A lot of our customers live at the end of long village lines. Their mains sinks to 150 V on winter evenings and climbs to 250 V at night, and it kills fridges and boilers. We need a wall-mounted voltage stabiliser for the whole house. It goes between the meter and the distribution board, on a 220 V, 50 Hz single-phase supply with a 63 A main breaker. Over that whole range it should hold 220 V within 5%, and put right any jump of 20 V or more within a second. Plan on a thousand corrections a day for ten years. It hangs in the hallway, so no clacking. If the neutral breaks upstream and 380 V arrives, the house must be off within a second. A short circuit of up to 4 kA has to be cut off by the unit itself. People want to read the voltage and switch off by hand at the front.

It lives indoors, in rooms up to 40 °C, and no finger may reach anything live. Everything that sticks out included, it has to stay within 300 mm wide, 200 mm deep and 600 mm high, and under 35 kg so two people can hang it. It may give off 350 W at most at full load. Two stiff three-core cables come from below, supply left and load right: copper cores of 16 to 35 mm², 19 to 28 mm over the sheath. The electrician should connect them without opening the rest of the unit, and each connected core must hold the standard 190 N pull.

We expect to sell 3,000 a year. Factory cost has to stay under 300 euros complete, or the price won't work in the villages. How it's made and who supplies what is up to you.

## Design

## What a bad supply asks for

The ratio of output to input must run from 220/250 = 0.88 to 220/150 = 1.47. The input never exceeds 63 A, but when the unit lowers the voltage the output carries more. A thousand corrections a day for ten years is 3.65 million.

| Choice | Option | Result |
|---|---|---|
| Correcting | motor-driven brush on a winding | the brush wears over millions of moves, and is slow after a jump |
| | relays on taps | clack; contacts at these currents last far fewer than 3.65 million closings |
| | rectifier and inverter | at 5% loss, 0.05 x 13.9 kVA = 695 W, against 350 W |
| | **thyristors on taps** | silent, no contacts; about 1 V lost in each |
| Switches | nine, on one side | one row at 36 pitch is 8 x 36 + 20 = 308 wide, and takes three more modules |
| | five, as 2 x 3 | six ratios, too coarse |
| | **six, as 3 x 3** | nine ratios |
| Transformer | isolating | transforms all the power |
| | **autotransformer** | transforms 1 - 169/261 = 35% at deepest boost |

## Nine ratios from six switches

The input goes to turn 169, 210 or 261, and the output comes from 226, 243 or 261. That gives nine ratios from 0.866 to 1.544, each about 7.5% above the last, so half a step is 3.7%.

Five switches would be cheaper. At 63 A the unit's own drop is worth about 4 V of mains, by estimate. Six ratios would then lie (250/146)^(1/6) = 1.094 apart. Half a step is 4.6%, which leaves almost no band to stop the controller hunting. The ninth ratio also earns its place: at 150 V and full load the eighth gives 146 x 1.438 = 210 V, and the ninth 225 V.

The price is two thyristors in the current's path. The cost aim settles it in favour of six modules. The greatest output current is 63 x 261/226 = 73 A, so I take modules of 106 A.

## The ring that sets the case

The core is a wound ring, 100 by 190 across and 70 high, because the flux then follows the strip's grain all the way round. With 242 V across 226 turns, the flux density is 1.07/(4.44 x 50 x 0.00315) = 1.53 T over the gross section.

- The common winding has 169 turns of two 2.12 wires: 22 A / 7.1 mm² = 3.1 A/mm².
- The series winding has 92 turns of 5.6 x 2.5 strip: 63 A / 14 mm² = 4.5 A/mm². It goes once round in a single layer on the rim, so each tap comes out where its turn lies.

The taped ring is 209 across and 98 high. Laid flat it would break the 200 depth limit, so it stands against the back. One M10 bolt clamps it between two dished plates and rubber pads. The bolt touches the case at one end only, so it makes no shorted turn.

Terminals and breaker sit below the ring, switches above it and fans at the top. The air thus rises past the ring and the switches to the fans.

## Getting 290 W out of a hallway box

Losses at full load are estimated at 290 W. Two 92 mm fans should draw some 55 m³/h through the case. The air then warms by 290/(0.0153 x 1,136) = 17 K.

The bottom plate has 50 slots of 20 x 4. More air comes from behind the back sheet, which stands 12.5 off the wall, through the ring's eye and over its rear face. The heat sink is 210 x 109, with 24 fins slit into pins. An air guide above it makes most of the air pass the pins.

## Stiff cables in a small case

A 35 mm² core does not bend inside a closed box. The cable glands therefore sit in a shallow tray under the case, which slides down the cables. The electrician forms the cores in the open and pushes them up through a 240 x 62 opening. He tightens every clamp from below. From a gland's inner end to the tunnel's axis there are 65 mm for the bend.

Each core is held by two M8 set screws in a brass bar. At 6 N m each presses with 6/(0.2 x 0.008) = 3,750 N. At a friction of 0.2, two screws hold 1,500 N.

## When a thyristor will not let go

A thyristor conducts until its current reaches zero, and a failed one conducts for good. The breaker is therefore a B63 with a built-in shunt release, which the controller can trip. It is also the hand switch at the front, below a four-digit display.

## Pieces and how they are made

At 3,000 a year, folded sheet needs no tools of its own. I pay for press tools only where a brake can't make the shape.

| Pieces | Material | Process |
|---|---|---|
| Chassis, bottom plate, hatch, sink brackets | steel DC01, 1.5 | laser, brake, powder |
| Cover; terminal box | steel DC01, 1; 2 | laser, brake, powder |
| Top plate | steel DC01, 1.5 | laser blank, pressed flanges and grilles |
| Transformer seat, clamp dish | steel DC01, 2.5 | one press tool, two blank sizes |
| Core | grain-oriented steel, 0.3 | wound, annealed |
| Core insulation | aramid paper, glass cloth | wound, die-cut |
| Windings | enamelled copper | shuttle-wound; the choke's by hand |
| Centre and choke potting | epoxy | poured into the eyes |
| Pads; air guide | EPDM; PC V0 | die-cut |
| Heat sink | aluminium 6063-T6 | extruded, sawn, slit across |
| Busbars, tap link | copper, 2 | laser, tinned |
| Terminal and earth bars | brass C360 | sawn, drilled, tapped, tinned |
| Terminal board | BMC | compression-moulded; does not soften under a hot terminal |
| Bezel, button | ABS V0 | injection-moulded |
| Control and display boards | FR4 | etched, soldered |
| Choke disc and shield | G10 laminate | cut from sheet |

Bought, among others: thyristor modules, breaker, fans, current transformer, choke core, glands, display, rail and fasteners.

## Order of assembly

1. Weld the terminal box, transformer seat and sink brackets to the chassis, and coat it.
2. Fit terminals and earth bar, then the bottom plate with the choke, then rail and breaker.
3. Clamp the finished transformer to its seat.
4. Screw modules and bars to the heat sink on the bench, fit the stack, and connect the taps.
5. Fit the control board. Slide the cover on from the front.
6. Fit the air guide, the top plate with its fans, and the hatch.

## Check against the brief

| Target | Verdict |
|---|---|
| 220 V within 5%, 150 to 250 V | to be tested at 63 A; half a step is 3.7% |
| 20 V jump within 1 s | to be tested; it rests on the control program |
| 3.65 million corrections, no clacking | no contact moves; heat cycling of the modules and fan noise to be tested |
| Off within 1 s at 380 V | to be tested; gates stop above 290 V, and the breaker trips after 0.9 s above 310 V |
| 4 kA short circuit | met by the breaker, which clears 4.5 kA; the conducting modules may not survive |
| Voltage and hand switch at the front | met; four digits 14.2 high, with the breaker's lever below |
| Fingers | met; the widest vents, at the wall, are 10 mm against a test finger of 12, and the 60 mm socket hole there is backed by slots of 8 |
| 300 x 200 x 600 | met; 271 x 173 x 513 |
| 35 kg | to be tested; the first estimate was 25.5 kg, but the pieces add up to some 28 kg |
| 350 W | to be tested; estimate 290 W |
| 40 °C room | to be tested; some 100 °C expected in the winding, whose insulation is class F |
| Cables, connected from below | tunnels of 9 take a 35 mm² core of 7.9, glands 19 to 28; that such a core can be bent within the 65 mm isn't shown, and must be tried with the stiffest cable, or the hatch made deeper |
| 190 N pull | to be tested; the clamps hold 1,500 N by calculation, and the bar's M5 screw sees 190/14.2 = 13 MPa |
| 300 euros | not costed; six modules, one tool for both dishes, folded sheet and sawn bars serve it, but quotes for all pieces must be added up before release |

Weak spots that stay open:

- There is no fast fuse. A dead short at the output can destroy the two conducting modules. The shunt release then trips the breaker at each closing. The breaker's let-through I²t must be compared with what the modules bear; if it is higher, they need a fast fuse or a larger size.
- When mains jumps back from 165 to 220 V, the load can see one half wave of up to 220 x 1.337 = 294 V, less the drops. If 380 V arrives on the top ratio, it is 380 x 1.544 = 587 V. A clamp at the output has to be worked out, and the buyer asked what the appliances bear.
- On a strong supply the core's current peak at that moment may reach the breaker's instant band, which begins at 3 x 63 x 1.414 = 267 A. That could trip it needlessly. The peak is still to be calculated; if it gets there, a C63 or a larger core must go in.
- To limit such overshoot, the controller is to hold back part of the boost for the first half second of a dip; this rests on the control program, and is still to be tested.

design.py (build123d, millimetres) builds the pieces and their assembly, and ends with product, the parts list, where each made piece names the folder of its shop programs. Its other words: bodies: what moves as one, the first standing still; joins: how the copies of a body hold; joints: a tree, each at 0 in the pose drawn; after: joints that move first; holds_by: the pair that keeps a setting, or hand, or load; stops: copies that meet at the end of a range; order: each copy with the way it comes from, and how far; show: about six seconds of the product at work; stands: false if it is held, hung or bolted down; mounted: what a wall, door or bench holds; in_place: wound, tied or threaded where it sits; yearly: how many are made in a year; spec: the ratings, loads, sizes and flows of such a product; drives: what moves each axis; tools: tool points with their payload; harnesses: wires and cables with their ends, holds and runs, cut to length. Part 1 of 3:

FILE: design.py
"""Wall-mounted thyristor voltage stabiliser, 220 V, 63 A, nine steps."""

import math

from build123d import *


# Threads and their clearance holes
ST2_2, M4, M5, M6, M8, M10 = 2.2, 4, 5, 6, 8, 10
CLEAR_M4, CLEAR_M5, CLEAR_M6, CLEAR_M10 = 4.5, 5.5, 6.6, 11
PITCHES = {M4: 0.7, M5: 0.8, M6: 1, M8: 1.25}

# Sheet metal
SHEET = 1.5
BEND_R = 1.5  # inside radius
FOLD = SHEET + BEND_R  # from the outside of a flange to the start of its bend
RELIEF, RELIEF_W = 0.8, 1.2  # a relief slit's reach past the bend, and its width

# Cover; y = 0 lies on the fans' axes
BOTTOM = 60  # the hatch and its cable glands hang below the cover
CASE_H = 450
TOP = BOTTOM + CASE_H
SIDE_X = 132.5
FRONT_Y = -80.5
COVER_T = 1
CORNER_R = 12
RECESS_X = 79.5
RECESS_DEPTH = 9  # its sides slope at 45 degrees
RECESS_Y = FRONT_Y + RECESS_DEPTH
CHAMFER_Y = 52
CHAMFER = 16.5
NOTCH_Y, NOTCH_H = CHAMFER_Y - COVER_T, 18.5  # the returns end above the bottom plate's flanges, and slide forward over them
SCREW_INSET = 10  # from the cover's ends
COVER_HOLE = 5  # takes up the scatter of the bends between the screws
FRONT_SCREW_X = 65
SIDE_SCREW_Y = 18.5
REAR_SCREW_X, REAR_INSET = 55, 13
SCREW_LEVELS, REAR_LEVELS = [(BOTTOM + inset, TOP - inset) for inset in (SCREW_INSET, REAR_INSET)]
CUTOUT_W, CUTOUT_H, CUTOUT_R, CUTOUT_Z = 64, 90, 2, BOTTOM + 70  # behind the bezel

# Chassis: a hat section whose brims are the wall rails
BACK_Y = 67.5  # inside face
WALL_Y = 81.5
RAIL_WEB_X = 116
RAIL_CORNER_R = 3
CHASSIS_Z = BOTTOM + SHEET
CHASSIS_H = CASE_H - 2 * SHEET
KEYHOLE_X, KEYHOLE_INSET = 124, 41  # the shut case hooks onto four screws, which a spanner then draws tight from the side, behind the cover's chamfers
KEYHOLES = [(x, z) for x in (-KEYHOLE_X, KEYHOLE_X) for z in (BOTTOM + KEYHOLE_INSET, TOP - KEYHOLE_INSET)]
KEYHOLE_D, KEYHOLE_SLOT, KEYHOLE_RISE = 12, 6, 7.5  # for 5 mm hexagon wall screws, DIN 571: 8 across flats, 8.8 across corners
SOCKET_HOLE = 60  # lets air reach the transformer's eye, and a socket its bolt

# The cover's earth lead: bolted to the terminal box, and pushed onto a tab on the cover
BOX_BOND_X, BOX_BOND_Z = 36, BOTTOM + 16
COVER_BOND_X, COVER_BOND_Z = 100, BOTTOM + 22
BOND_STUD_L = 10
TAB_W, TAB_T, TAB_H, TAB_REACH, TAB_EYE, TAB_HOLE = 6.3, 0.8, 12, 9, 8.5, 4.3  # tab 6.3 to DIN 46244

# Top and bottom plates
PLATE_GAP = 0.2  # to the cover
FLANGE_H = 18
FRONT_FLANGE_X = 80
SIDE_FLANGE_Y = (-67.5, 50.5)
REAR_FLANGE_X = 112
CORNER_FLANGE_L = 14  # on the bottom plate, behind the notches of the cover's returns
REAR_Y = BACK_Y + 2 * SHEET  # outside of the rear flanges
FAN_X = 63.75
GRILLE_D, GRILLE_FLAT_D, GRILLE_H = 91, 81, 3
SLOT_L, SLOT_W = 14, 4.2
SLOT_RINGS = ((27.2, 15, 23, 52), (40, 24, 10, 50))  # radius, count, angle of the first, slant from the radius
FAN_SCREW_D, FAN_SCREW_L, FAN_SCREW_HEAD, FAN_SCREW_PITCH = 4.8, 13, 9.3, 1.6  # ISO 7050
FAN_SCREW_RECESS, FAN_SCREW_TIP, FAN_SCREW_POINT = 5.5, 1, 4
FAN_SCREW_HOLE = 7.3
INTAKE_L, INTAKE_W, INTAKE_X, INTAKE_Y = 20, 4, 37, -42
INTAKE_PITCH, INTAKE_COUNT = (7, 23), (25, 2)

# Fans, 92 x 25, with ribbed corners; they turn clockwise seen from above, and blow out through the top
FAN_S, FAN_T, FAN_P = 92, 25, 82.5
FAN_HOLE, FAN_HOLE_MOUTH, FAN_FLANGE, FAN_POST_D, FAN_RIB_T = 4.3, 6.5, 4, 8, 2
FAN_BORE, FAN_HUB, FAN_TIP = 88.2, 37, 86
FAN_BLADES, FAN_STRUTS = 7, 4
FAN_STRUT_W, FAN_STRUT_H = 4.2, 3
FAN_CORNER_R, FAN_RING_D, FAN_HUB_R, FAN_PLAY = 4, 91.6, 1.5, 0.5
BLADE_LEANS, BLADE_CAMBER, BLADE_T, BLADE_H = (48, 28), 0.14, 1.1, 19  # the lean at hub and tip
FAN_RPM = 2800

# Bezel; places on it are measured from its middle
BEZEL_W, BEZEL_H, BEZEL_D = 78, 115, 6.5
BEZEL_Z = BOTTOM + 67.5
BEZEL_FACE_W, BEZEL_EDGE, BEZEL_SIDE_R = 61, 1.5, 11
BEZEL_WALL = 2
DRAFT = 1.5
ROOT_R = 0.5  # inside corners of the mouldings
GROOVE_X, GROOVE_W, GROOVE_D = 29, 1.4, 0.7
NOSE_WINDOW = (46, 18.6)  # DIN 43880 cover window, one pole
BOSS_D, PILOT_D, PILOT_MOUTH, PILOT_FLOOR, TAPPING_CLEAR = 4.5, 1.8, 2.3, 1, 2.5
BEZEL_BOSSES = [(x, y) for x in (-20, 20) for y in (-46, 51)]
BOARD_BOSSES = [(x, y) for x in (-24, 24) for y in (1, 21)]
RIB_T, RIB_H, RIB_DRAFT, PILOT_DRAFT = 1.1, 3, 1, 0.6
RIB_LEVELS = sorted({-27, *[y for _, y in BEZEL_BOSSES + BOARD_BOSSES]})
DISPLAY_UP = 37
DISPLAY_L, DISPLAY_W, DISPLAY_H = 50.3, 19, 8  # four digits of 0.56 inch
DIGIT_PITCH, DIGIT_W, DIGIT_H, DIGIT_SLANT = 12.7, 6.6, 12.8, 8
SEGMENT_W, SEGMENT_D = 1.4, 0.5
DISPLAY_PLAY, WINDOW_R = 0.8, 0.6
BUTTON_AT = (-11.5, 13.5)
BUTTON_D, BUTTON_FLANGE_D, BUTTON_H, BUTTON_WALL, BUTTON_R = 10, 13, 4, 1, 0.5
BUTTON_SOCKET, BUTTON_BORE = 2.5, 3.7  # seated on the switch's stem, the flange stays 0.5 off the bezel
CRUSH_RIBS, CRUSH_RIB_R, BUTTON_GRIP = 6, 0.5, 0.2  # the grip is their interference on the stem
BUTTON_TRAVEL = 0.25
SWITCH_W, SWITCH_BODY_H, SWITCH_H, SWITCH_STEM = 6, 3.5, 7, 3.5
STEM_PLAY, STEM_SUNK = 0.05, 1
PCB, PCB_R = 1.6, 2
DISPLAY_BOARD_L, DISPLAY_BOARD_W, DISPLAY_BOARD_UP = 58, 52, 21.5
DISPLAY_BOARD_BACK = DISPLAY_H - BEZEL_D  # its face lies this far behind the bezel's rim
DISPLAY_PLUG = (-10, -19)  # on the board's back, from its middle
DISPLAY_NETS = ("+5V", "TO_DISPLAY", "FROM_DISPLAY", "GND")

# Breaker: one pole to DIN 43880, lying on its side; depths run from the rail's face
BREAKER_Z = BOTTOM + 53
BREAKER_Y = -12
BREAKER_W, BREAKER_L, BREAKER_NOSE = 17.8, 85, 45
BREAKER_HEEL, BREAKER_SHOULDER, BREAKER_D = 5.5, 44, 67.7
BREAKER_CROWN = 1.6
MOUTH_DEPTH, MOUTH_W, MOUTH_L = 17, 9, 4
CAGE_W, CAGE_L = 5.5, 12  # cage terminals for 25 mm2
WELL_D, WELL_DEPTH = 7, 8  # over the terminal screws
PIVOT_X, PIVOT_DEPTH = 10.5, 63.5
HOOD_R, DRUM_R, DRUM_W = 9.5, 8.7, 9
LEVER_L, LEVER_T, LEVER_W, LEVER_CHAMFER = 16, 4.5, 16, 1.5
DRUM_PLAY, HOOD_PLAY = 0.1, 0.3
LEVER_HOLE_D, LEVER_HOLE_AT = 1.5, 13.4
LEVER_LEAN = 17  # to the left when off
LEVER_THROW = 60

# The breaker's own shunt release trips it when shorted thyristors can't be turned off, and on a lasting overvoltage
RELEASE_MOUTH_DEPTH, RELEASE_MOUTH_D, RELEASE_MOUTH_L, RELEASE_PITCH = 33, 3, 8, 7  # two spring terminals for its coil, at the right end

# IEC 60715 rail 35 x 7.5 with its end stops
DIN_W, DIN_H, DIN_TROUGH, DIN_T, DIN_L = 35, 7.5, 27, 1, 45
DIN_SLOT_L, DIN_SLOT_W, DIN_PITCH = 15, 5.3, 25
FOOT_RECESS, FOOT_MOUTH, FOOT_SLOT = 35.2, 32, 1.2  # one hook of each foot is a sprung catch
STOP_W, STOP_L, STOP_H, STOP_CHAMFER = 8, 44, 28, 8

# Terminal box: a step between chassis and bottom plate, open to both glands; the terminals hang under it, the breaker on its front
BOX_T = 2  # also the inside radius of its bends
BOX_X = 52
BOX_FRONT_Y = BREAKER_Y + DIN_H
BOX_Z = BOTTOM + SHEET
SHELF_Z = BOTTOM + 77  # underside
BOX_FLANGE = 18  # six spot welds join the upper one to the chassis; the lower one is screwed to the bottom plate
BOX_SCREW_X, BOX_SCREW_Y = 38, -14
EAR_X, EAR_W, EAR_H, EAR_R, EAR_NECK = -64, 18, 56, 3, 46  # carries the current transformer
TIE_SLOT_L, TIE_SLOT_W, TIE_BAR = 6, 2.5, 4

# Terminals: brass bars with a tunnel at each end, where two set screws clamp a bare core of 16 to 35 mm2; supply on the left, load on the right
TERMINAL_L, TERMINAL_W, TERMINAL_H = 68, 13, 18
TUNNEL_D, TUNNEL_MOUTH, TUNNEL_L, TUNNEL_UP = 9, 10.5, 24, 11.5
SET_SCREW_INSETS, SET_SCREW_L, SET_SCREW_KEY = (7, 18), 12, 4  # M8, drawn to 6 N m from below
FERRULE_D = 6.2  # of the unit's own leads
TERMINAL_Y, POLE_PITCH = 27.5, 16.5
POLE_YS = {pole: TERMINAL_Y + k * POLE_PITCH for k, pole in enumerate(("neutral", "line in", "line out"), -1)}
TERMINAL_BOARD_L, TERMINAL_BOARD_W, TERMINAL_BOARD_T, TERMINAL_BOARD_R, TERMINAL_BOARD_RIM = 104, 53, 3.5, 3, 1
TERMINAL_SCREWS = (90, 33)
POCKET_H = 9.5  # keeps the heads of the terminals' screws 5.8 off the shelf
BARRIER_L, BARRIER_H, LIP_H, TERMINAL_PLAY = 76, 24, 16, 0.4  # the neutral has a lower lip in front, over which its lugs leave
TERMINAL_Z = SHELF_Z - POCKET_H - TERMINAL_BOARD_T - TERMINAL_H  # underside
EARTH_BAR_L, EARTH_BOLT_PITCH, EARTH_BOLT_L = 84, 16, 12
EARTH_Y, EARTH_Z = BACK_Y - TERMINAL_W / 2, TERMINAL_Z + TERMINAL_H / 2
EARTH_PAD = (88, 22)  # the chassis is left bare of paint under the earth bar
LUG_T = 0.8

# Hatch: a tray that carries both glands, and slides down the cables. Their cores are bent in the open, and have 65 of rise for it
HATCH_L, HATCH_W, HATCH_H = 246, 70, 18
HATCH_Y, HATCH_Z = 32, BOTTOM - HATCH_H
HATCH_SCREWS = [(s * 112, t * 25) for s in (-1, 1) for t in (-1, 1)]
HATCH_SEAM = 0.3  # between its walls
OPENING_L, OPENING_W, OPENING_CHAMFER, OPENING_R = 240, 62, 24, 4
DRIVER_BAY = 88  # the opening runs through the rear flange here, so that a bit holder stands on the earth bar's screws
GLAND_X = 90
GLAND_D, GLAND_PITCH, GLAND_THREAD, GLAND_HOLE = 40, 1.5, 10, 40.3  # M40 gland and gland hole, for sheathed cables of 3 x 16 to 3 x 35 mm2
GLAND_AF, GLAND_COLLAR_H, GLAND_BORE = 46, 7, 28.5
GLAND_H, GLAND_CAP, GLAND_DOME_R, GLAND_DISC_T = 42, (14, 31), 8, 1
GLAND_NUT_AF, GLAND_NUT_H = 50, 7

# Current transformer
CT_X = EAR_X
CT_D, CT_T, CT_WINDOW = 30, 13, 12
CT_PITCH, CT_FOOT_L, CT_FOOT_T = 42, 52, 2.5

# Autotransformer. Each layer: inner radius, outer radius, height, inner and outer corner radius
CORE = (50, 95, 70, 0, 0)
CORE_BOARD = 0.8  # insulation all round the core
INSULATED_CORE = (CORE[0] - CORE_BOARD, CORE[1] + CORE_BOARD, CORE[2] + 2 * CORE_BOARD, 0, 0)
COMMON = (41.5, 100.5, 85, 7, 5)  # each winding is the room that its turns fill
SERIES = (32.5, 104, 97, 14, 8)
FILM = 0.5  # glass cloth tape, lapped all round the core's insulation and each winding; all insulation is of class F
CORE_TAPE, INTERLAYER, TAPE = [(inner - FILM, outer + FILM, height + 2 * FILM, inner_r + FILM, outer_r + FILM)
                               for inner, outer, height, inner_r, outer_r in (INSULATED_CORE, COMMON, SERIES)]
LEAD_OUT = 6  # the turns part round a winding's sleeved start, and round the thermistor's leads
TAPE_VENT = 3  # lets the air out of the taped core, and the varnish in
COMMON_TURNS, COMMON_WIRE, COMMON_STRANDS = 169, 2.12, 2
SERIES_TURNS, SERIES_STRIP = 92, (5.6, 2.5)
VOLTS_A_TURN = 1.07  # at the highest input, 280 V over all turns
# The input goes to 169, 210 or 261 turns, the output comes from 226, 243 or 261: nine ratios from 0.87 to 1.54, 7.5% apart,
# which hold 220 V within 4.2% from 137 to 264 V, and within 10% from 129 to 279 V; at 63 A these limits lie 4 V higher
TAPS = {169: (5, 63), 210: (6, 63), 226: (1, 73), 243: (2, 68), 261: (4, 63)}  # turns from neutral: switch, counted from the left, and amps
# Both windings run clockwise seen from the front. The common one goes round 2.55 times, from WINDING_START to the first tap;
# the strip goes round once from there, in one layer on the rim at a pitch of 6.7, and each tap lies where its turn does
SERIES_START, SERIES_PITCH = 37.5, 3.75  # degrees
TAP_ANGLES = {turns: (SERIES_START - SERIES_PITCH * (turns - COMMON_TURNS)) % 360 for turns in TAPS}
TAP_Y, LAP_L, LAP_H = 32, 16, 6  # a flexible lead's bared end is brazed flat onto the strip, behind TAP_Y
HOOD_W, HOOD_LIP = 8.4, 8  # the outer tape covers each joint, and so much of its lead's insulation
# Between the strip's start and its finish, a crimped sleeve joins that start to the two wires of the common winding's finish
SPLICE_ANGLE, SPLICE_L, SPLICE_WALL, SPLICE_HOOD_W = SERIES_START + 2 * SERIES_PITCH, 12, 1, 13
SPLICE_AT, FINISH_W = TAPE[1] + SPLICE_WALL + SERIES_STRIP[1] / 2, COMMON_STRANDS * COMMON_WIRE
TOROID_Z = BOTTOM + 190
WINDING_START, THERMISTOR_ANGLE = 235, 160  # seen from the front, anticlockwise from the right
THERMISTOR_L, THERMISTOR_W, THERMISTOR_T, THERMISTOR_AT = 16, 8, 3, 84  # wound in, on the common winding's front face
THERMISTOR_NECK_D, THERMISTOR_NECK_L = 4, 8
PAD_D, PAD_BORE, PAD_T, PAD_SQUEEZED = 144, 88, 4, 3.6  # 50 Shore A: half a turn of the nut past snug presses them with about 2 kN
DISH_D, SEAT_D, DISH_CONE_D, DISH_FLOOR_D, DISH_DEPTH = 140, 176, 84, 34, 13
DISH_T, DISH_BEND_R = 2.5, 5
# The fans draw air from behind the chassis: by the slots in both dishes through the eye, and by the vents over the rear face
DISH_SLOTS, DISH_SLOT_L, DISH_SLOT_W, DISH_SLOT_AT = 10, 18, 8, 30
VENTS, VENT_D, VENT_AT = 24, 10, 77
POTTING_PLAY = 3  # to each dish, so that the bolt's whole force goes through the pads
POTTING_H = TAPE[2] + 2 * (PAD_SQUEEZED - DISH_DEPTH - POTTING_PLAY)
POTTING_HUB, SPOKES, SPOKE_T = 22, 5, 6
BOLT_L = 110  # it touches the case at one end only, so it makes no shorted turn
WASHER_M10 = (10.5, 30, 2.5)  # ISO 7093: it covers the dish's floor
TOROID_Y = BACK_Y - DISH_T - PAD_SQUEEZED - TAPE[2] / 2
DISH_Y = 2 * TOROID_Y - BACK_Y  # front of the clamp dish's rim

# Input choke, on the bottom plate
CHOKE_X, CHOKE_Y = -82, -36
CHOKE_CORE = (12, 23.5, 18, 1, 1)
CHOKE_COIL = (8.5, 27, 25, 4.5, 4.5)
CHOKE_TURNS, CHOKE_WIRE, CHOKE_STRANDS = 8, 3, 2
CHOKE_START, CHOKE_END = 150, 210  # seen from above, anticlockwise from the right
CHOKE_DISC_D, CHOKE_DISC_T, CHOKE_BOLT_L = 40, 2, 40  # the bolt is drawn to 3 N m
CHOKE_SHIELD_D = 60  # keeps the winding 6 from the plate by air
CHOKE_POTTING_D = 21  # the resin runs on between the turns
CHOKE_Z = BOTTOM + SHEET + CHOKE_DISC_T + CHOKE_COIL[2] / 2
CHOKE_TOP = CHOKE_Z + CHOKE_COIL[2] / 2

# Heat sink: extruded fins, cross-cut into pins; every hole in its face opens between two fins
SINK_Y, SINK_Z = 7.5, BOTTOM + 358  # middle of the face that carries the modules
SINK_BASE = 10
FINS, FIN_PITCH, FIN_H, FIN_ROOT, FIN_TIP = 24, 9, 45, 3, 2
FIN_ROOT_R, FIN_TIP_R = 2, 0.8
PIN_ROWS, PIN_L, CROSS_CUT = 8, 11, 3
CROSS_CUT_DEPTH = 40
SINK_W = (FINS - 1) * FIN_PITCH + FIN_ROOT
SINK_L = PIN_ROWS * (PIN_L + CROSS_CUT) - CROSS_CUT
SINK_SCREW_PITCH, SINK_SCREW_DEPTH = 50, 14
THREAD_MOUTH = 0.2  # chamfer
BRACKET_L, BRACKET_FOOT, BRACKET_H = 80, 18, 62
ARM_W, ARM_R, ARM_REACH, ARM_DROP = 14, 3, 94, 64  # each bracket's arm braces a bar's lead: from the chassis, and below the sink's middle
SENSOR_X, SENSOR_UP = 36, 30
SENSOR_EYE_D, SENSOR_HOLE, SENSOR_T, SENSOR_BARREL_D = 8, 4.3, 1, 3.8
SENSOR_L, SENSOR_BARREL_L, SENSOR_LIFT = 13, 8, 2  # from the eye to the leads; the barrel's length and its axis over the sink

# Air guide: shuts the case off at the sink's upper end, so that the fans draw two thirds of their air through the pins
GUIDE_Z = SINK_Z + SINK_L / 2
GUIDE_T, GUIDE_GAP, GUIDE_R, GUIDE_SCREW_X = 1.5, 1.5, 3, 63
GUIDE_WINDOW = (88, 28)  # over the control board: it passes the plugs, and the air that cools board and bars

# Thyristor modules: 20 mm outline, two holes of 6.3 at 80, M5 terminals; their insulated bases lie in thermal paste
MODULE_L, MODULE_W, MODULE_H, MODULE_R = 93, 20, 30, 2
MODULE_HOLES, MODULE_HOLE_D = 80, 6.3
MODULE_PLATE_T, MODULE_EAR_H, MODULE_BODY_L = 3, 5.5, 66
MODULE_TERMINALS = (-25, -5, 15)  # the first takes a tap; the bar joins the other two
MODULE_PAD, MODULE_PAD_T, MODULE_THREAD = 13, 1, 10
MODULE_GROOVE = (3, 4)  # for creepage between the terminals
GATE_AT, GATE_STEP_L, GATE_STEP_H = 29, 10, 20
GATE_TAB, GATE_TAB_H, GATE_PITCH = (0.8, 2.8), 8, 4.5  # gate and cathode tabs to DIN 46244
MODULES, MODULE_PITCH = 6, 36  # output switches on the left, input switches on the right
MODULE_XS = [(k - (MODULES - 1) / 2) * MODULE_PITCH for k in range(MODULES)]
BAR_W, BAR_R, BAR_END, BAR_FEED = 32, 3, 8, 50  # the feed stud lies BAR_FEED outward of the group's middle module
COPPER, FEED_STUD_L = 2, 12
BAR_X = MODULE_XS[-2]
BAR_Y = SINK_Y - MODULE_H
BAR_Z = SINK_Z + (MODULE_TERMINALS[1] + MODULE_TERMINALS[2]) / 2
TAP_Z = SINK_Z + MODULE_TERMINALS[0]
TAP_LINK_W = 14

# Control board; places on it are measured from the middle of the sink
CONTROL_L, CONTROL_W, CONTROL_T, CONTROL_TOP, CONTROL_R = 220, 145, 2, 51, 3
STANDOFF_PITCH = (2 * MODULE_PITCH, 88)
STANDOFFS = [(k * row * STANDOFF_PITCH[0], row * STANDOFF_PITCH[1] / 2) for row in (-1, 1) for k in (-1, 0, 1)]
STANDOFF_L, STANDOFF_STUD, STANDOFF_AF = 50, 8, 7
CONTROL_Y = SINK_Y - STANDOFF_L
POST_X, POST_UP, POST_L = 104, -88, BACK_Y - CONTROL_Y  # from the chassis to the corners with the terminals
POST_Z = SINK_Z + POST_UP
CONTROL_HOLE = 4.3
GATE_WINDOW = (23, 11)  # passes a gate lead's plug
SENSE_NOTCH, SENSE_NOTCH_UP = (6, 28), -37  # in each side: a sense lead passes there, clear of the cover's returns
CHANNEL_PITCH, CHANNEL_GAP = 32, 20  # the gap leads low voltage up between the two groups
CHANNEL_XS = [x * CHANNEL_PITCH / MODULE_PITCH + math.copysign(CHANNEL_GAP / 2, x) for x in MODULE_XS]
GATE_PLUG_UP = 14
FAN_PLUG_X = 11  # on the upper edge, between the fans
SENSE_TERMINAL_X, SENSE_TERMINAL_UP, NEUTRAL_TERMINAL = 105, -60.5, (92, -74)
DISPLAY_SOCKET, CT_SOCKET, WINDING_SOCKET, RELEASE_SOCKET = (-14, -44), (-38, -69.5), (-28, -69.5), (26, -86)
RELEASE_NETS = {1: "RELEASE", 3: "N"}
BAR_NETS = ("L_OUT", "BAR_IN")
GATE_PINS = (1, 2, 4, 5)  # the middle pin is left out for creepage

# Standard fasteners by thread
PAN_HEADS = {ST2_2: (4.2, 1.8, 3.2), M4: (8, 3.1, 6.4), M5: (9.5, 3.7, 8)}  # ISO 7045: across, high, radius of the dome
HEXAGONS = {M4: (7, 3.2), M6: (10, 5.2), M10: (16, 8.4)}  # ISO 4032: across flats, high
BOLT_HEADS = {M4: 2.8, M6: 4, M10: 6.4}  # ISO 4017
CAPTIVE_WASHERS = {M4: (9, 1), M5: (10, 2), M6: (12, 1.5)}  # across, thick
WASHER_PLAY = 0.2
SERRATED_T = 0.8
SERRATED = {M4: (4.3, 8), M6: (6.4, 11)}  # DIN 6798 A, pressed flat
SERRATIONS, SERRATION = 14, (1, 0.3)  # slits between its teeth: deep, wide
WELD_FLANGE_D, WELD_FLANGE_T = 5.5, 1  # ISO 13918 PT, M4
CLINCH_HOLE, CLINCH_BODY, CLINCH_H, CLINCH_SHANK = 5.4, 7.9, 2, 0.9  # M4 clinch nut
LOCK_COLLAR_D, LOCK_COLLAR_H, LOCK_COLLAR_R = 15, 11.4, 1.5  # ISO 7040 M10, round its nylon ring
# Pan head screws: thread, length, and whether they have captive washers
PAN_SCREWS = {**{f"Screw M4x{length}": (M4, length, False) for length in (6, 8, 10, 25)}, "Washer screw M4x10": (M4, 10, True),
              "Screw M5x10": (M5, 10, False), "Module screw": (M5, 16, True), "Terminal screw": (M5, 12, True),
              **dict.fromkeys(("Bezel screw", "Display board screw"), (ST2_2, 6, False))}
REAR_SCREW_L = 8  # hexagon heads, which a spanner reaches between case and wall
TIP_CHAMFER, RECESS_SHARE = 0.1, 0.55  # of a thread's diameter, and of a head's

ON_FLOOR = (Align.CENTER, Align.CENTER, Align.MIN)
HANGING = (Align.CENTER, Align.CENTER, Align.MAX)
UP, DOWN, FRONT, REAR, LEFT, RIGHT = (0, 0, 1), (0, 0, -1), (0, -1, 0), (0, 1, 0), (-1, 0, 0), (1, 0, 0)
SIDES = (-1, 1)

# Adhesive mounts for cable ties, on the clamp dish
MOUNT_S, MOUNT_T, MOUNT_BRIDGE, MOUNT_H, MOUNT_SLOT = 19, 1.5, 9, 4.5, (3.5, 1.6)
DISH_MOUNT = 40
MOUNTS = {f"{level} {use}": (s * DISH_MOUNT, DISH_Y, TOROID_Z + t * DISH_MOUNT)
          for use, s in zip(("signals", "neutral"), SIDES) for level, t in zip(("lower", "upper"), SIDES)}


def both_sides(half):
    """A line of points on the right, preceded by its mirror image."""
    return [(-x, y) for x, y in reversed(half)] + list(half)


def shifted(points, by):
    """The line through the points, moved to its left."""
    ways = [(Vector(b) - Vector(a)).normalized() for a, b in zip(points, points[1:])]
    lefts = [Vector(-w.Y, w.X) for w in (ways[0], *ways, ways[-1])]
    moved = [Vector(p) + (a + b) * (by / (1 + a.dot(b))) for p, a, b in zip(points, lefts, lefts[1:])]
    return [(p.X, p.Y) for p in moved]


def folded(points, thickness=SHEET, radii=None, plane=Plane.XY):
    """Section of a folded sheet: one face runs through the points, the metal lies to its left; radii are inside."""
    other = shifted(points, thickness)
    with BuildSketch(plane) as section:
        Polygon(*points, *reversed(other), align=None)
        for k, radius in enumerate(radii or [BEND_R] * (len(points) - 2), 1):
            turns_left = (Vector(points[k]) - Vector(points[k - 1])).cross(Vector(points[k + 1]) - Vector(points[k])).Z > 0
            for corner, outside in ((points[k], turns_left), (other[k], not turns_left)):
                fillet(section.vertices().sort_by_distance((*corner, 0))[0], radius + thickness * outside)
    return section.sketch


def ring_section(inner, outer, height, inner_r, outer_r):
    """Section of a ring about z."""
    with BuildSketch(Plane.XZ) as section:
        with Locations(((inner + outer) / 2, 0)):
            Rectangle(outer - inner, height)
        if inner_r:
            fillet(section.vertices().group_by(Axis.X)[0], inner_r)
            fillet(section.vertices().group_by(Axis.X)[-1], outer_r)
    return section.sketch


# ---- Case

COVER_LINE = both_sides([(RECESS_X, RECESS_Y), (RECESS_X + RECESS_DEPTH, FRONT_Y), (SIDE_X, FRONT_Y), (SIDE_X, CHAMFER_Y), (SIDE_X - CHAMFER, CHAMFER_Y + CHAMFER)])
COVER_RADII = [CORNER_R - COVER_T if (abs(x), y) == (SIDE_X, FRONT_Y) else COVER_T for x, y in COVER_LINE[1:-1]]
CHASSIS_LINE = both_sides([(RAIL_WEB_X, BACK_Y), (RAIL_WEB_X, WALL_Y - SHEET), (SIDE_X, WALL_Y - SHEET)])
BOX_LINE = [(BOX_FRONT_Y + BOX_T - BOX_FLANGE, 0), (BOX_FRONT_Y + BOX_T, 0), (BOX_FRONT_Y + BOX_T, SHELF_Z - BOX_Z), (BACK_Y, SHELF_Z - BOX_Z),
            (BACK_Y, SHELF_Z - BOX_Z + BOX_FLANGE)]
BRACKET_LINE = [(SHEET, -BRACKET_H), (SHEET, 0), (SHEET - BRACKET_FOOT, 0)]
BRACKET_HOLE_Y = SINK_Y + SINK_BASE / 2 - BACK_Y
FLANGE_LINE = [(0, -FLANGE_H), (0, 0), (-FOLD - RELIEF, 0)]
VENT_PLACES = [(place.position.X, place.position.Y) for place in PolarLocations(VENT_AT, VENTS)]
# Holes in the chassis's back: x, z, diameter
BACK_HOLES = [*[(s * REAR_SCREW_X, z, CLINCH_HOLE) for s in SIDES for z in REAR_LEVELS], *[(s * POST_X, POST_Z, CLINCH_HOLE) for s in SIDES],
              (0, TOROID_Z, SOCKET_HOLE), *[(x, TOROID_Z + up, VENT_D) for x, up in VENT_PLACES], *[(s * EARTH_BOLT_PITCH / 2, EARTH_Z, CLEAR_M6) for s in SIDES]]
FRONT_NUTS = [(x, z + s * pitch / 2) for x, z, pitch in ((0, BREAKER_Z, DIN_PITCH), (CT_X, BREAKER_Z, CT_PITCH)) for s in SIDES]
FOOT_NUTS = [(s * BOX_SCREW_X, BOX_SCREW_Y) for s in SIDES]
SHELF_NUTS = [(s * TERMINAL_SCREWS[0] / 2, TERMINAL_Y + t * TERMINAL_SCREWS[1] / 2) for s in SIDES for t in SIDES]


def make_cover():
    with BuildPart() as cover:
        extrude(folded(COVER_LINE, COVER_T, COVER_RADII), amount=CASE_H)
        with BuildSketch(Plane.XZ):
            with Locations((0, CUTOUT_Z - BOTTOM)):
                RectangleRounded(CUTOUT_W, CUTOUT_H, CUTOUT_R)
            with Locations(*[(x, BEZEL_Z + y - BOTTOM) for x, y in BEZEL_BOSSES]):
                Circle(TAPPING_CLEAR / 2)
            with Locations((0, CASE_H / 2)), GridLocations(2 * FRONT_SCREW_X, CASE_H - 2 * SCREW_INSET, 2, 2):
                Circle(COVER_HOLE / 2)
        extrude(amount=-FRONT_Y, mode=Mode.SUBTRACT)
        with BuildSketch(Plane.YZ):
            with Locations(*[(SIDE_SCREW_Y, z - BOTTOM) for z in SCREW_LEVELS]):
                Circle(COVER_HOLE / 2)
            with Locations((NOTCH_Y, 0)):
                Rectangle(WALL_Y - NOTCH_Y, NOTCH_H, align=Align.MIN)
        extrude(amount=SIDE_X, both=True, mode=Mode.SUBTRACT)
    return cover.part


def make_chassis():
    with BuildPart() as chassis:
        extrude(folded(CHASSIS_LINE), amount=CHASSIS_H)
        tips = chassis.edges().filter_by(Axis.Y).group_by(Axis.X)
        fillet(tips[0] + tips[-1], RAIL_CORNER_R)
        with BuildSketch(Plane.XZ.shift_origin((0, 0, -CHASSIS_Z))):
            with Locations(*KEYHOLES):
                Circle(KEYHOLE_D / 2)
                with Locations((0, KEYHOLE_RISE / 2)):
                    SlotCenterToCenter(KEYHOLE_RISE, KEYHOLE_SLOT, rotation=90)
            with Locations((0, BOTTOM), (0, TOP)):
                Rectangle(2 * (REAR_FLANGE_X + RELIEF), 2 * FOLD)  # room for the end plates' rear bends
            for x, z, diameter in BACK_HOLES:
                with Locations((x, z)):
                    Circle(diameter / 2)
        extrude(amount=-WALL_Y, mode=Mode.SUBTRACT)
    return chassis.part


# Flanges of an end plate: middle of the outer face, the way it looks, length, its holes' diameter and their places on it
SIDE_FLANGE_MIDDLE = sum(SIDE_FLANGE_Y) / 2
RETURN_MIDDLE = [sum(ends) / 2 for ends in zip(*shifted(COVER_LINE, COVER_T + PLATE_GAP)[-2:])]
TOP_FLANGES = [((0, REAR_Y), 90, 2 * REAR_FLANGE_X, CLEAR_M4, both_sides([(REAR_SCREW_X, -REAR_INSET)])),
               ((0, RECESS_Y + COVER_T), -90, 2 * FRONT_FLANGE_X, CLINCH_HOLE, both_sides([(FRONT_SCREW_X, -SCREW_INSET)])),
               *[((s * (SIDE_X - COVER_T), SIDE_FLANGE_MIDDLE), 90 - 90 * s, SIDE_FLANGE_Y[1] - SIDE_FLANGE_Y[0], CLINCH_HOLE,
                  [(s * (SIDE_SCREW_Y - SIDE_FLANGE_MIDDLE), -SCREW_INSET)]) for s in SIDES]]
REAR_TAB_L = REAR_FLANGE_X - DRIVER_BAY / 2
REAR_TAB_X = REAR_FLANGE_X - REAR_TAB_L / 2
BOTTOM_FLANGES = [*[((s * REAR_TAB_X, REAR_Y), 90, REAR_TAB_L, CLEAR_M4, [(s * (REAR_TAB_X - REAR_SCREW_X), -REAR_INSET)]) for s in SIDES], *TOP_FLANGES[1:],
                  *[((s * RETURN_MIDDLE[0], RETURN_MIDDLE[1]), 90 - 45 * s, CORNER_FLANGE_L, 0, []) for s in SIDES]]
# The ends at which each flange has a relief slit
TOP_RELIEFS, BOTTOM_RELIEFS = [(), (), (-1,), (1,)], [(1,), (-1,), *[SIDES] * (len(BOTTOM_FLANGES) - 2)]


def end_plate_face(flanges, reliefs):
    """The flat of an end plate, up to where its bends begin."""
    rim = shifted(COVER_LINE, COVER_T + PLATE_GAP)
    with BuildSketch() as face:
        Polygon((rim[0][0], BACK_Y + SHEET), *rim, (rim[-1][0], BACK_Y + SHEET), align=None)
        front = face.vertices().group_by(Axis.Y)[0].sort_by(Axis.X)
        fillet([front[0], front[-1]], CORNER_R - COVER_T - PLATE_GAP)
        for (middle, angle, length, *_), ends in zip(flanges, reliefs):
            with Locations(Location(middle, angle)):
                Rectangle(2 * FOLD, length, mode=Mode.SUBTRACT)
                for end in ends:
                    with Locations((0, end * (length + RELIEF_W) / 2)):
                        Rectangle(2 * (FOLD + RELIEF), RELIEF_W, mode=Mode.SUBTRACT)
    return face.sketch


def end_plate(flanges, reliefs):
    """What top and bottom share: outer face on z = 0, flanges toward -z."""
    with BuildPart() as plate:
        extrude(end_plate_face(flanges, reliefs), amount=SHEET, dir=DOWN)
        for middle, angle, length, diameter, places in flanges:
            across = Plane(Location(middle, angle) * Plane.XZ.location)
            extrude(folded(FLANGE_LINE, plane=across), amount=length / 2, both=True)
            for place in places:
                with Locations(Location(middle, angle) * Plane.YZ.location), Locations(place):
                    Hole(diameter / 2, SHEET)
    return plate.part


GRILLE_LAND = GRILLE_D / 2 + SHEET
GRILLE_LINE = [(GRILLE_LAND, 0), (GRILLE_D / 2, 0), (GRILLE_FLAT_D / 2, GRILLE_H), (0, GRILLE_H)]


def make_top_plate():
    blank = end_plate(TOP_FLANGES, TOP_RELIEFS)  # its flanges are lanced and wiped in a press
    with BuildPart() as grille:
        revolve(folded(GRILLE_LINE, plane=Plane.XZ), Axis.Z)
        with BuildSketch():
            for radius, count, first, slant in SLOT_RINGS:
                with PolarLocations(radius, count, first):
                    SlotOverall(SLOT_L, SLOT_W, rotation=slant)
        extrude(amount=GRILLE_H, both=True, mode=Mode.SUBTRACT)
    with BuildPart() as top:
        add(blank)
        with GridLocations(2 * FAN_X, 0, 2, 1):
            Cylinder(GRILLE_LAND, SHEET, align=HANGING, mode=Mode.SUBTRACT)
            add(grille.part)
            with GridLocations(FAN_P, FAN_P, 2, 2):
                CounterSinkHole(FAN_SCREW_HOLE / 2, FAN_SCREW_HEAD / 2, SHEET, 90)
        with Locations(*[(s * REAR_SCREW_X, REAR_Y, -REAR_INSET) for s in SIDES]):  # open slots: the plate lifts off its slackened rear screws
            Box(CLEAR_M4, 2 * SHEET, FLANGE_H, align=HANGING, mode=Mode.SUBTRACT)
    return top.part


def bottom_openings():
    """Air intake, the way to the terminals and screw holes, seen from below."""
    with BuildSketch() as way_in:
        with Locations((0, HATCH_Y)):
            Rectangle(OPENING_L, OPENING_W)
            chamfer(way_in.vertices(), OPENING_CHAMFER)
            Rectangle(DRIVER_BAY, OPENING_W, align=(Align.CENTER, Align.MIN))
        fillet(way_in.vertices(), OPENING_R)
    with BuildSketch() as openings:
        add(way_in.sketch)
        with Locations((-INTAKE_X, INTAKE_Y)), GridLocations(*INTAKE_PITCH, *INTAKE_COUNT):
            SlotOverall(INTAKE_L, INTAKE_W, rotation=90)
        for diameter, places in ((CLINCH_HOLE, [(x, HATCH_Y + y) for x, y in HATCH_SCREWS]), (CLEAR_M4, FOOT_NUTS), (CLEAR_M6, [(CHOKE_X, CHOKE_Y)])):
            with Locations(*[(-x, y) for x, y in places]):
                Circle(diameter / 2)
    return openings.sketch


def make_bottom_plate():
    blank = end_plate(BOTTOM_FLANGES, BOTTOM_RELIEFS)
    with BuildPart() as bottom:
        add(blank)
        extrude(bottom_openings(), amount=SHEET, dir=DOWN, mode=Mode.SUBTRACT)
    return bottom.part


HATCH_LINE = [(-FOLD - RELIEF, 0), (0, 0), (0, HATCH_H)]
# Its walls: middle of the outer face, the way it looks, and the length of that side
HATCH_WALLS = [*[((s * HATCH_L / 2, 0), 90 - 90 * s, HATCH_W) for s in SIDES], *[((0, s * HATCH_W / 2), 90 * s, HATCH_L) for s in SIDES]]


def hatch_floor():
    """The flat of the hatch, up to where its bends begin."""
    with BuildSketch() as floor:
        Rectangle(HATCH_L - 2 * FOLD, HATCH_W - 2 * FOLD)
        with GridLocations(HATCH_L - 2 * FOLD, HATCH_W - 2 * FOLD, 2, 2):
            Rectangle(2 * RELIEF, 2 * RELIEF, mode=Mode.SUBTRACT)
        with GridLocations(2 * GLAND_X, 0, 2, 1):
            Circle(GLAND_HOLE / 2, mode=Mode.SUBTRACT)
        with Locations(*HATCH_SCREWS):
            Circle(CLEAR_M4 / 2, mode=Mode.SUBTRACT)
    return floor.sketch


def make_hatch():
    with BuildPart() as hatch:
        extrude(hatch_floor(), amount=SHEET, dir=UP)
        for middle, angle, side in HATCH_WALLS:
            across = Plane(Location(middle, angle) * Plane.XZ.location)
            extrude(folded(HATCH_LINE, plane=across), amount=side / 2 - FOLD - RELIEF, both=True)
            with Locations(Location(middle, angle)), Locations((-SHEET / 2, 0, HATCH_H)):  # above the reliefs the walls close the corners
                Box(SHEET, side - 2 * (SHEET + HATCH_SEAM), HATCH_H - FOLD - RELIEF, align=HANGING)
    return hatch.part


def make_cable_gland():
    collar, cap = hexagon(GLAND_AF, GLAND_COLLAR_H), hexagon(GLAND_AF, GLAND_CAP[1] - GLAND_CAP[0])
    with BuildPart() as gland:  # the domed cap squeezes a seal onto the cable
        Cylinder(GLAND_AF / 2 - THREAD_MOUTH, GLAND_H, align=ON_FLOOR)
        fillet(gland.edges().sort_by(Axis.Z)[-1], GLAND_DOME_R)
        Cylinder(GLAND_D / 2, GLAND_THREAD, align=HANGING)
        chamfer(gland.edges().sort_by(Axis.Z)[0], GLAND_PITCH / 2)
        add(collar)
        with Locations((0, 0, GLAND_CAP[0])):
            add(cap)
        Hole(GLAND_BORE / 2)
        with Locations((0, 0, GLAND_CAP[1])):  # a dust disc shuts the entry until the cable takes its place
            Cylinder(GLAND_BORE / 2, GLAND_DISC_T, align=ON_FLOOR)
    return gland.part


def box_ear(plane):
    """The ear on the left of the terminal box's front wall; its neck ends below the shelf's bend."""
    with BuildSketch(plane) as ear:
        with Locations((EAR_X - EAR_W / 2, BREAKER_Z - BOX_Z - EAR_H / 2)):
            RectangleRounded(EAR_W, EAR_H, EAR_R, align=Align.MIN)
            RectangleRounded(2 * EAR_W, EAR_NECK, EAR_R, align=Align.MIN)
    return ear.sketch


def box_front_holes(plane):
    with BuildSketch(plane) as holes, Locations((0, -BOX_Z)):
        with Locations(*FRONT_NUTS):
            Circle(CLINCH_HOLE / 2)
        with Locations((BOX_BOND_X, BOX_BOND_Z)):
            Circle(M4 / 2)  # takes a clinch stud
    return holes.sketch


def make_terminal_box():
    front = Plane.XZ.offset(-BOX_FRONT_Y)
    with BuildPart() as box:
        extrude(folded(BOX_LINE, BOX_T, [BOX_T] * 3, Plane.YZ), amount=BOX_X, both=True)
        extrude(box_ear(front), amount=BOX_T, dir=REAR)
        extrude(box_front_holes(front), amount=BOX_T, dir=REAR, mode=Mode.SUBTRACT)
        with Locations(*[(x, y, BOX_T) for x, y in FOOT_NUTS], *[(x, y, SHELF_Z - BOX_Z + BOX_T) for x, y in SHELF_NUTS]):
            Hole(CLINCH_HOLE / 2, BOX_T)
    return box.part


def bracket_arm(plane):
    """Runs down from a bracket's front corner, then forward; a cable tie goes through its slot and round its tip."""
    with BuildSketch(plane) as arm:
        with Locations((ARM_W - BRACKET_H, -ARM_DROP - ARM_W / 2)):
            RectangleRounded(ARM_W, ARM_DROP, ARM_R, align=(Align.MAX, Align.MIN))
            RectangleRounded(ARM_REACH - BRACKET_H + ARM_W, ARM_W, ARM_R, align=(Align.MAX, Align.MIN))
        fillet(arm.vertices().sort_by_distance((-BRACKET_H, ARM_W / 2 - ARM_DROP, 0))[0], ARM_R)
        with Locations((TIE_BAR + TIE_SLOT_W / 2 - ARM_REACH, -ARM_DROP)):
            SlotOverall(TIE_SLOT_L, TIE_SLOT_W, rotation=90, mode=Mode.SUBTRACT)
    return arm.sketch


def make_right_sink_bracket():
    with BuildPart() as bracket:  # also a side wall of the sink's air duct
        extrude(folded(BRACKET_LINE), amount=BRACKET_L / 2, both=True)
        extrude(bracket_arm(Plane.YZ), amount=SHEET, dir=RIGHT)
        with BuildSketch(Plane.YZ):
            with Locations((BRACKET_HOLE_Y, 0)), GridLocations(0, SINK_SCREW_PITCH, 1, 2):
                Circle(CLEAR_M4 / 2)
        extrude(amount=SHEET, mode=Mode.SUBTRACT)
    return bracket.part


def make_left_sink_bracket():
    right = make_right_sink_bracket()
    with BuildPart() as bracket:
        mirror(right, about=Plane.YZ)
    return bracket.part


# ---- Fans; the outlet with its struts lies on z = 0


def make_fan_frame():
    with BuildPart() as frame:
        with BuildSketch(Plane.XY, Plane.XY.offset(FAN_T - FAN_FLANGE)):
            RectangleRounded(FAN_S, FAN_S, FAN_CORNER_R)
        extrude(amount=FAN_FLANGE)
        Cylinder(FAN_RING_D / 2, FAN_T, align=ON_FLOOR)
        with GridLocations(FAN_P, FAN_P, 2, 2):
            Cylinder(FAN_POST_D / 2, FAN_T, align=ON_FLOOR)
        with PolarLocations(0, 2, 45, 180):
            Box(math.hypot(FAN_P, FAN_P), FAN_RIB_T, FAN_T, align=ON_FLOOR)
        Cylinder(FAN_BORE / 2, FAN_T, align=ON_FLOOR, mode=Mode.SUBTRACT)
        Cylinder(FAN_HUB / 2, FAN_STRUT_H, align=ON_FLOOR)  # the motor's base
        with PolarLocations((FAN_BORE + FAN_HUB) / 4, FAN_STRUTS):
            Box((FAN_BORE - FAN_HUB) / 2 + 1, FAN_STRUT_W, FAN_STRUT_H, align=ON_FLOOR)
        with Locations(Rotation(180, 0, 0)), GridLocations(FAN_P, FAN_P, 2, 2):
            CounterSinkHole(FAN_HOLE / 2, FAN_HOLE_MOUTH / 2, FAN_T, 90)
    return frame.part


def make_fan_rotor():
    low, high = FAN_STRUT_H + FAN_PLAY, FAN_T - FAN_PLAY
    middle = (0, 0, (low + high) / 2)
    with BuildPart() as blade:
        for radius, lean in zip((FAN_HUB / 2 - 2, FAN_TIP / 2 + 2), BLADE_LEANS):
            cos, sin = math.cos(math.radians(lean)), math.sin(math.radians(lean))
            half = BLADE_H / 2 / sin
            with BuildSketch(Plane((radius, 0, middle[2]), (0, cos, sin), RIGHT)):
                with BuildLine():
                    ThreePointArc((-half, 0), (0, BLADE_CAMBER * half + BLADE_T), (half, 0))
                    ThreePointArc((half, 0), (0, BLADE_CAMBER * half), (-half, 0))
                make_face()
        loft()
        with Locations(middle):
            Cylinder(FAN_TIP / 2, high - low, mode=Mode.INTERSECT)
    with BuildPart() as rotor:
        with Locations(middle):
            Cylinder(FAN_HUB / 2, high - low)
        fillet(rotor.edges().group_by(Axis.Z)[-1], FAN_HUB_R)
        with PolarLocations(0, FAN_BLADES):
            add(blade.part)
    return rotor.part


# ---- Front panel; z points out of the front, y upward


def bezel_section(inset):
    """Section across the bezel, or across its hollow."""
    edge, face = (BEZEL_W / 2 - inset, BEZEL_EDGE - inset / 2), (BEZEL_FACE_W / 2, BEZEL_D - inset)
    with BuildSketch(Plane.XZ) as section:
        with BuildLine():
            Polyline((0, 0), (edge[0], 0), edge)
            RadiusArc(edge, face, inset - BEZEL_SIDE_R)
            Line(face, (0, face[1]))
            mirror(about=Plane.YZ)
        make_face()
        if inset:
            for corners in (1, -1):
                fillet(section.vertices().group_by(Axis.Y)[corners], BEZEL_WALL / 2)
    return section.sketch


def bezel_body(inset):
    with BuildPart() as body:
        with BuildSketch():
            Rectangle(BEZEL_W, BEZEL_H - 2 * inset)
        extrude(amount=BEZEL_D, taper=DRAFT)
        extrude(bezel_section(inset), amount=BEZEL_H, both=True, mode=Mode.INTERSECT)
        if inset:
            ends = body.faces().sort_by(Axis.Y)
            fillet((ends[0].edges() + ends[-1].edges()).filter_by_position(Axis.Z, 0.01, BEZEL_D), ROOT_R)
    return body.part


BEZEL_BOSS_ENDS = ((BEZEL_BOSSES, 0), (BOARD_BOSSES, -DISPLAY_BOARD_BACK))

def bezel_web():
    """The bosses, and the ribs that tie them to the sides; both reach into the wall."""
    root = BEZEL_D - BEZEL_WALL / 2
    with BuildPart() as web:
        with BuildSketch(Plane.XY.offset(root)):
            with Locations(*[(0, y) for y in RIB_LEVELS]):
                Rectangle(BEZEL_W, RIB_T)
        extrude(amount=-RIB_H - BEZEL_WALL / 2, taper=RIB_DRAFT)
        for places, end in BEZEL_BOSS_ENDS:
            with Locations(*[(x, y, end) for x, y in places]):
                Cone(BOSS_D / 2, BOSS_D / 2 + (root - end) * math.tan(math.radians(DRAFT)), root - end, align=ON_FLOOR)
            fillet(web.edges(Select.NEW).filter_by(lambda edge: edge.bounding_box().size.Z > RIB_H), BEZEL_WALL / 2)
    return web.part


def pilot_hole(depth):
    with BuildPart() as pilot:
        Cone(PILOT_D / 2, PILOT_D / 2 - depth * math.tan(math.radians(PILOT_DRAFT)), depth, align=ON_FLOOR)
        fillet(pilot.edges().sort_by(Axis.Z)[-1], ROOT_R)
        Cone(PILOT_MOUTH / 2, 0, PILOT_MOUTH / 2, align=ON_FLOOR)
    return pilot.part


def make_bezel():
    outside, hollow, web = bezel_body(0), bezel_body(BEZEL_WALL), bezel_web()
    with BuildPart() as room:
        add(hollow)
        add(web, mode=Mode.SUBTRACT)
        fillet(room.edges(Select.NEW).filter_by_position(Axis.Z, ROOT_R, BEZEL_D), ROOT_R)
    with BuildPart() as bezel:
        add(web)
        split(bisect_by=Plane.XY, keep=Keep.BOTTOM)  # the board's bosses stand out behind the rim
        add(outside)
        add(room.part, mode=Mode.SUBTRACT)
        for places, end in BEZEL_BOSS_ENDS:
            pilot = pilot_hole(BEZEL_D - PILOT_FLOOR - end)
            with Locations(*[(x, y, end) for x, y in places]):
                add(pilot, mode=Mode.SUBTRACT)
        with BuildSketch(Plane.XZ) as grooves:
            with Locations(*[(s * GROOVE_X, BEZEL_D) for s in SIDES]):
                Polygon((-GROOVE_W / 2, 0), (-GROOVE_W / 4, -GROOVE_D), (GROOVE_W / 4, -GROOVE_D), (GROOVE_W / 2, 0), align=None)
            fillet(grooves.vertices().group_by(Axis.Y)[0], ROOT_R)
        extrude(amount=BEZEL_H, both=True, mode=Mode.SUBTRACT)
        with BuildSketch(Plane.XY.offset(BEZEL_D - BEZEL_WALL)):
            with Locations((0, BREAKER_Z - BEZEL_Z)):
                RectangleRounded(*NOSE_WINDOW, WINDOW_R)
            with Locations((0, DISPLAY_UP)):
                RectangleRounded(DISPLAY_L + DISPLAY_PLAY, DISPLAY_W + DISPLAY_PLAY, WINDOW_R)
            with Locations(BUTTON_AT):
                Circle((BUTTON_D + DISPLAY_PLAY) / 2)
        extrude(amount=BEZEL_WALL, taper=-DRAFT, mode=Mode.SUBTRACT)
    return bezel.part


def make_button():
    with BuildPart() as button:
        Cylinder(BUTTON_FLANGE_D / 2, BUTTON_WALL, align=ON_FLOOR)  # keeps it captive behind the bezel
        with BuildSketch():
            Circle(BUTTON_D / 2)
        extrude(amount=BUTTON_H, taper=DRAFT)
        fillet(button.edges().sort_by(Axis.Z)[-1], BUTTON_R)
        with BuildSketch():  # hollow, with a socket that grips the switch's stem
            Circle(BUTTON_D / 2 - BUTTON_WALL)
            Circle(SWITCH_STEM / 2 + BUTTON_WALL, mode=Mode.SUBTRACT)
        extrude(amount=BUTTON_SOCKET, mode=Mode.SUBTRACT)
        fillet(button.edges().filter_by_position(Axis.Z, BUTTON_SOCKET, BUTTON_SOCKET), ROOT_R)
        with BuildSketch() as bore:
            Circle(BUTTON_BORE / 2)
            with PolarLocations((SWITCH_STEM - BUTTON_GRIP) / 2 + CRUSH_RIB_R, CRUSH_RIBS):
                Circle(CRUSH_RIB_R, mode=Mode.SUBTRACT)
            fillet(bore.vertices(), ROOT_R)
        extrude(amount=BUTTON_SOCKET, mode=Mode.SUBTRACT)
    return button.part


def make_switch_body():
    with BuildPart() as body:
        Box(SWITCH_W, SWITCH_W, SWITCH_BODY_H, align=ON_FLOOR)
        with Locations((0, 0, SWITCH_BODY_H)):
            Hole(SWITCH_STEM / 2 + STEM_PLAY, STEM_SUNK + BUTTON_TRAVEL)
    return body.part


def make_switch_stem():
    with BuildPart() as stem:
        with Locations((0, 0, SWITCH_H)):
            Cylinder(SWITCH_STEM / 2, SWITCH_H - SWITCH_BODY_H + STEM_SUNK, align=HANGING)
    return stem.part


def segments():
    """Seven bars and a point for each of the four digits, on the display's face."""
    lean = math.tan(math.radians(DIGIT_SLANT))
    with BuildSketch(Plane.XY.offset(DISPLAY_H)) as bars:
        with GridLocations(DIGIT_PITCH, 0, 4, 1):
            with Locations(*[(k * lean * DIGIT_H / 2, k * DIGIT_H / 2) for k in (-1, 0, 1)]):
                SlotOverall(DIGIT_W - 1, SEGMENT_W)
            with Locations(*[(s * DIGIT_W / 2 + k * lean * DIGIT_H / 4, k * DIGIT_H / 4) for s in SIDES for k in SIDES]):
                SlotOverall(DIGIT_H / 2 - 1, SEGMENT_W, rotation=90 - DIGIT_SLANT)
            with Locations((DIGIT_W / 2 + SEGMENT_W, -DIGIT_H / 2)):
                Circle(SEGMENT_W / 2)
    return bars.sketch


def make_display_body():
    with BuildPart() as body:
        Box(DISPLAY_L, DISPLAY_W, DISPLAY_H, align=ON_FLOOR)
        extrude(segments(), amount=SEGMENT_D, dir=DOWN, mode=Mode.SUBTRACT)
    return body.part


def make_display_segments():
    with BuildPart() as lit:
        extrude(segments(), amount=SEGMENT_D, dir=DOWN)
    return lit.part


def make_display_board():
    with BuildPart() as board:
        with BuildSketch():
            RectangleRounded(DISPLAY_BOARD_L, DISPLAY_BOARD_W, PCB_R)
            with Locations(*[(x, y - DISPLAY_BOARD_UP) for x, y in BOARD_BOSSES]):
                Circle(TAPPING_CLEAR / 2, mode=Mode.SUBTRACT)
        extrude(amount=PCB)
    return board.part


# ---- Breaker and rail; the rail runs along z with its face on y = 0


def din_foot():
    """Recess and hooks that take an IEC 60715 rail."""
    with BuildSketch() as foot:
        Rectangle(FOOT_RECESS, FOOT_SLOT, align=(Align.CENTER, Align.MIN))
        Rectangle(FOOT_MOUTH, BREAKER_HEEL, align=(Align.CENTER, Align.MIN))
    return foot.sketch
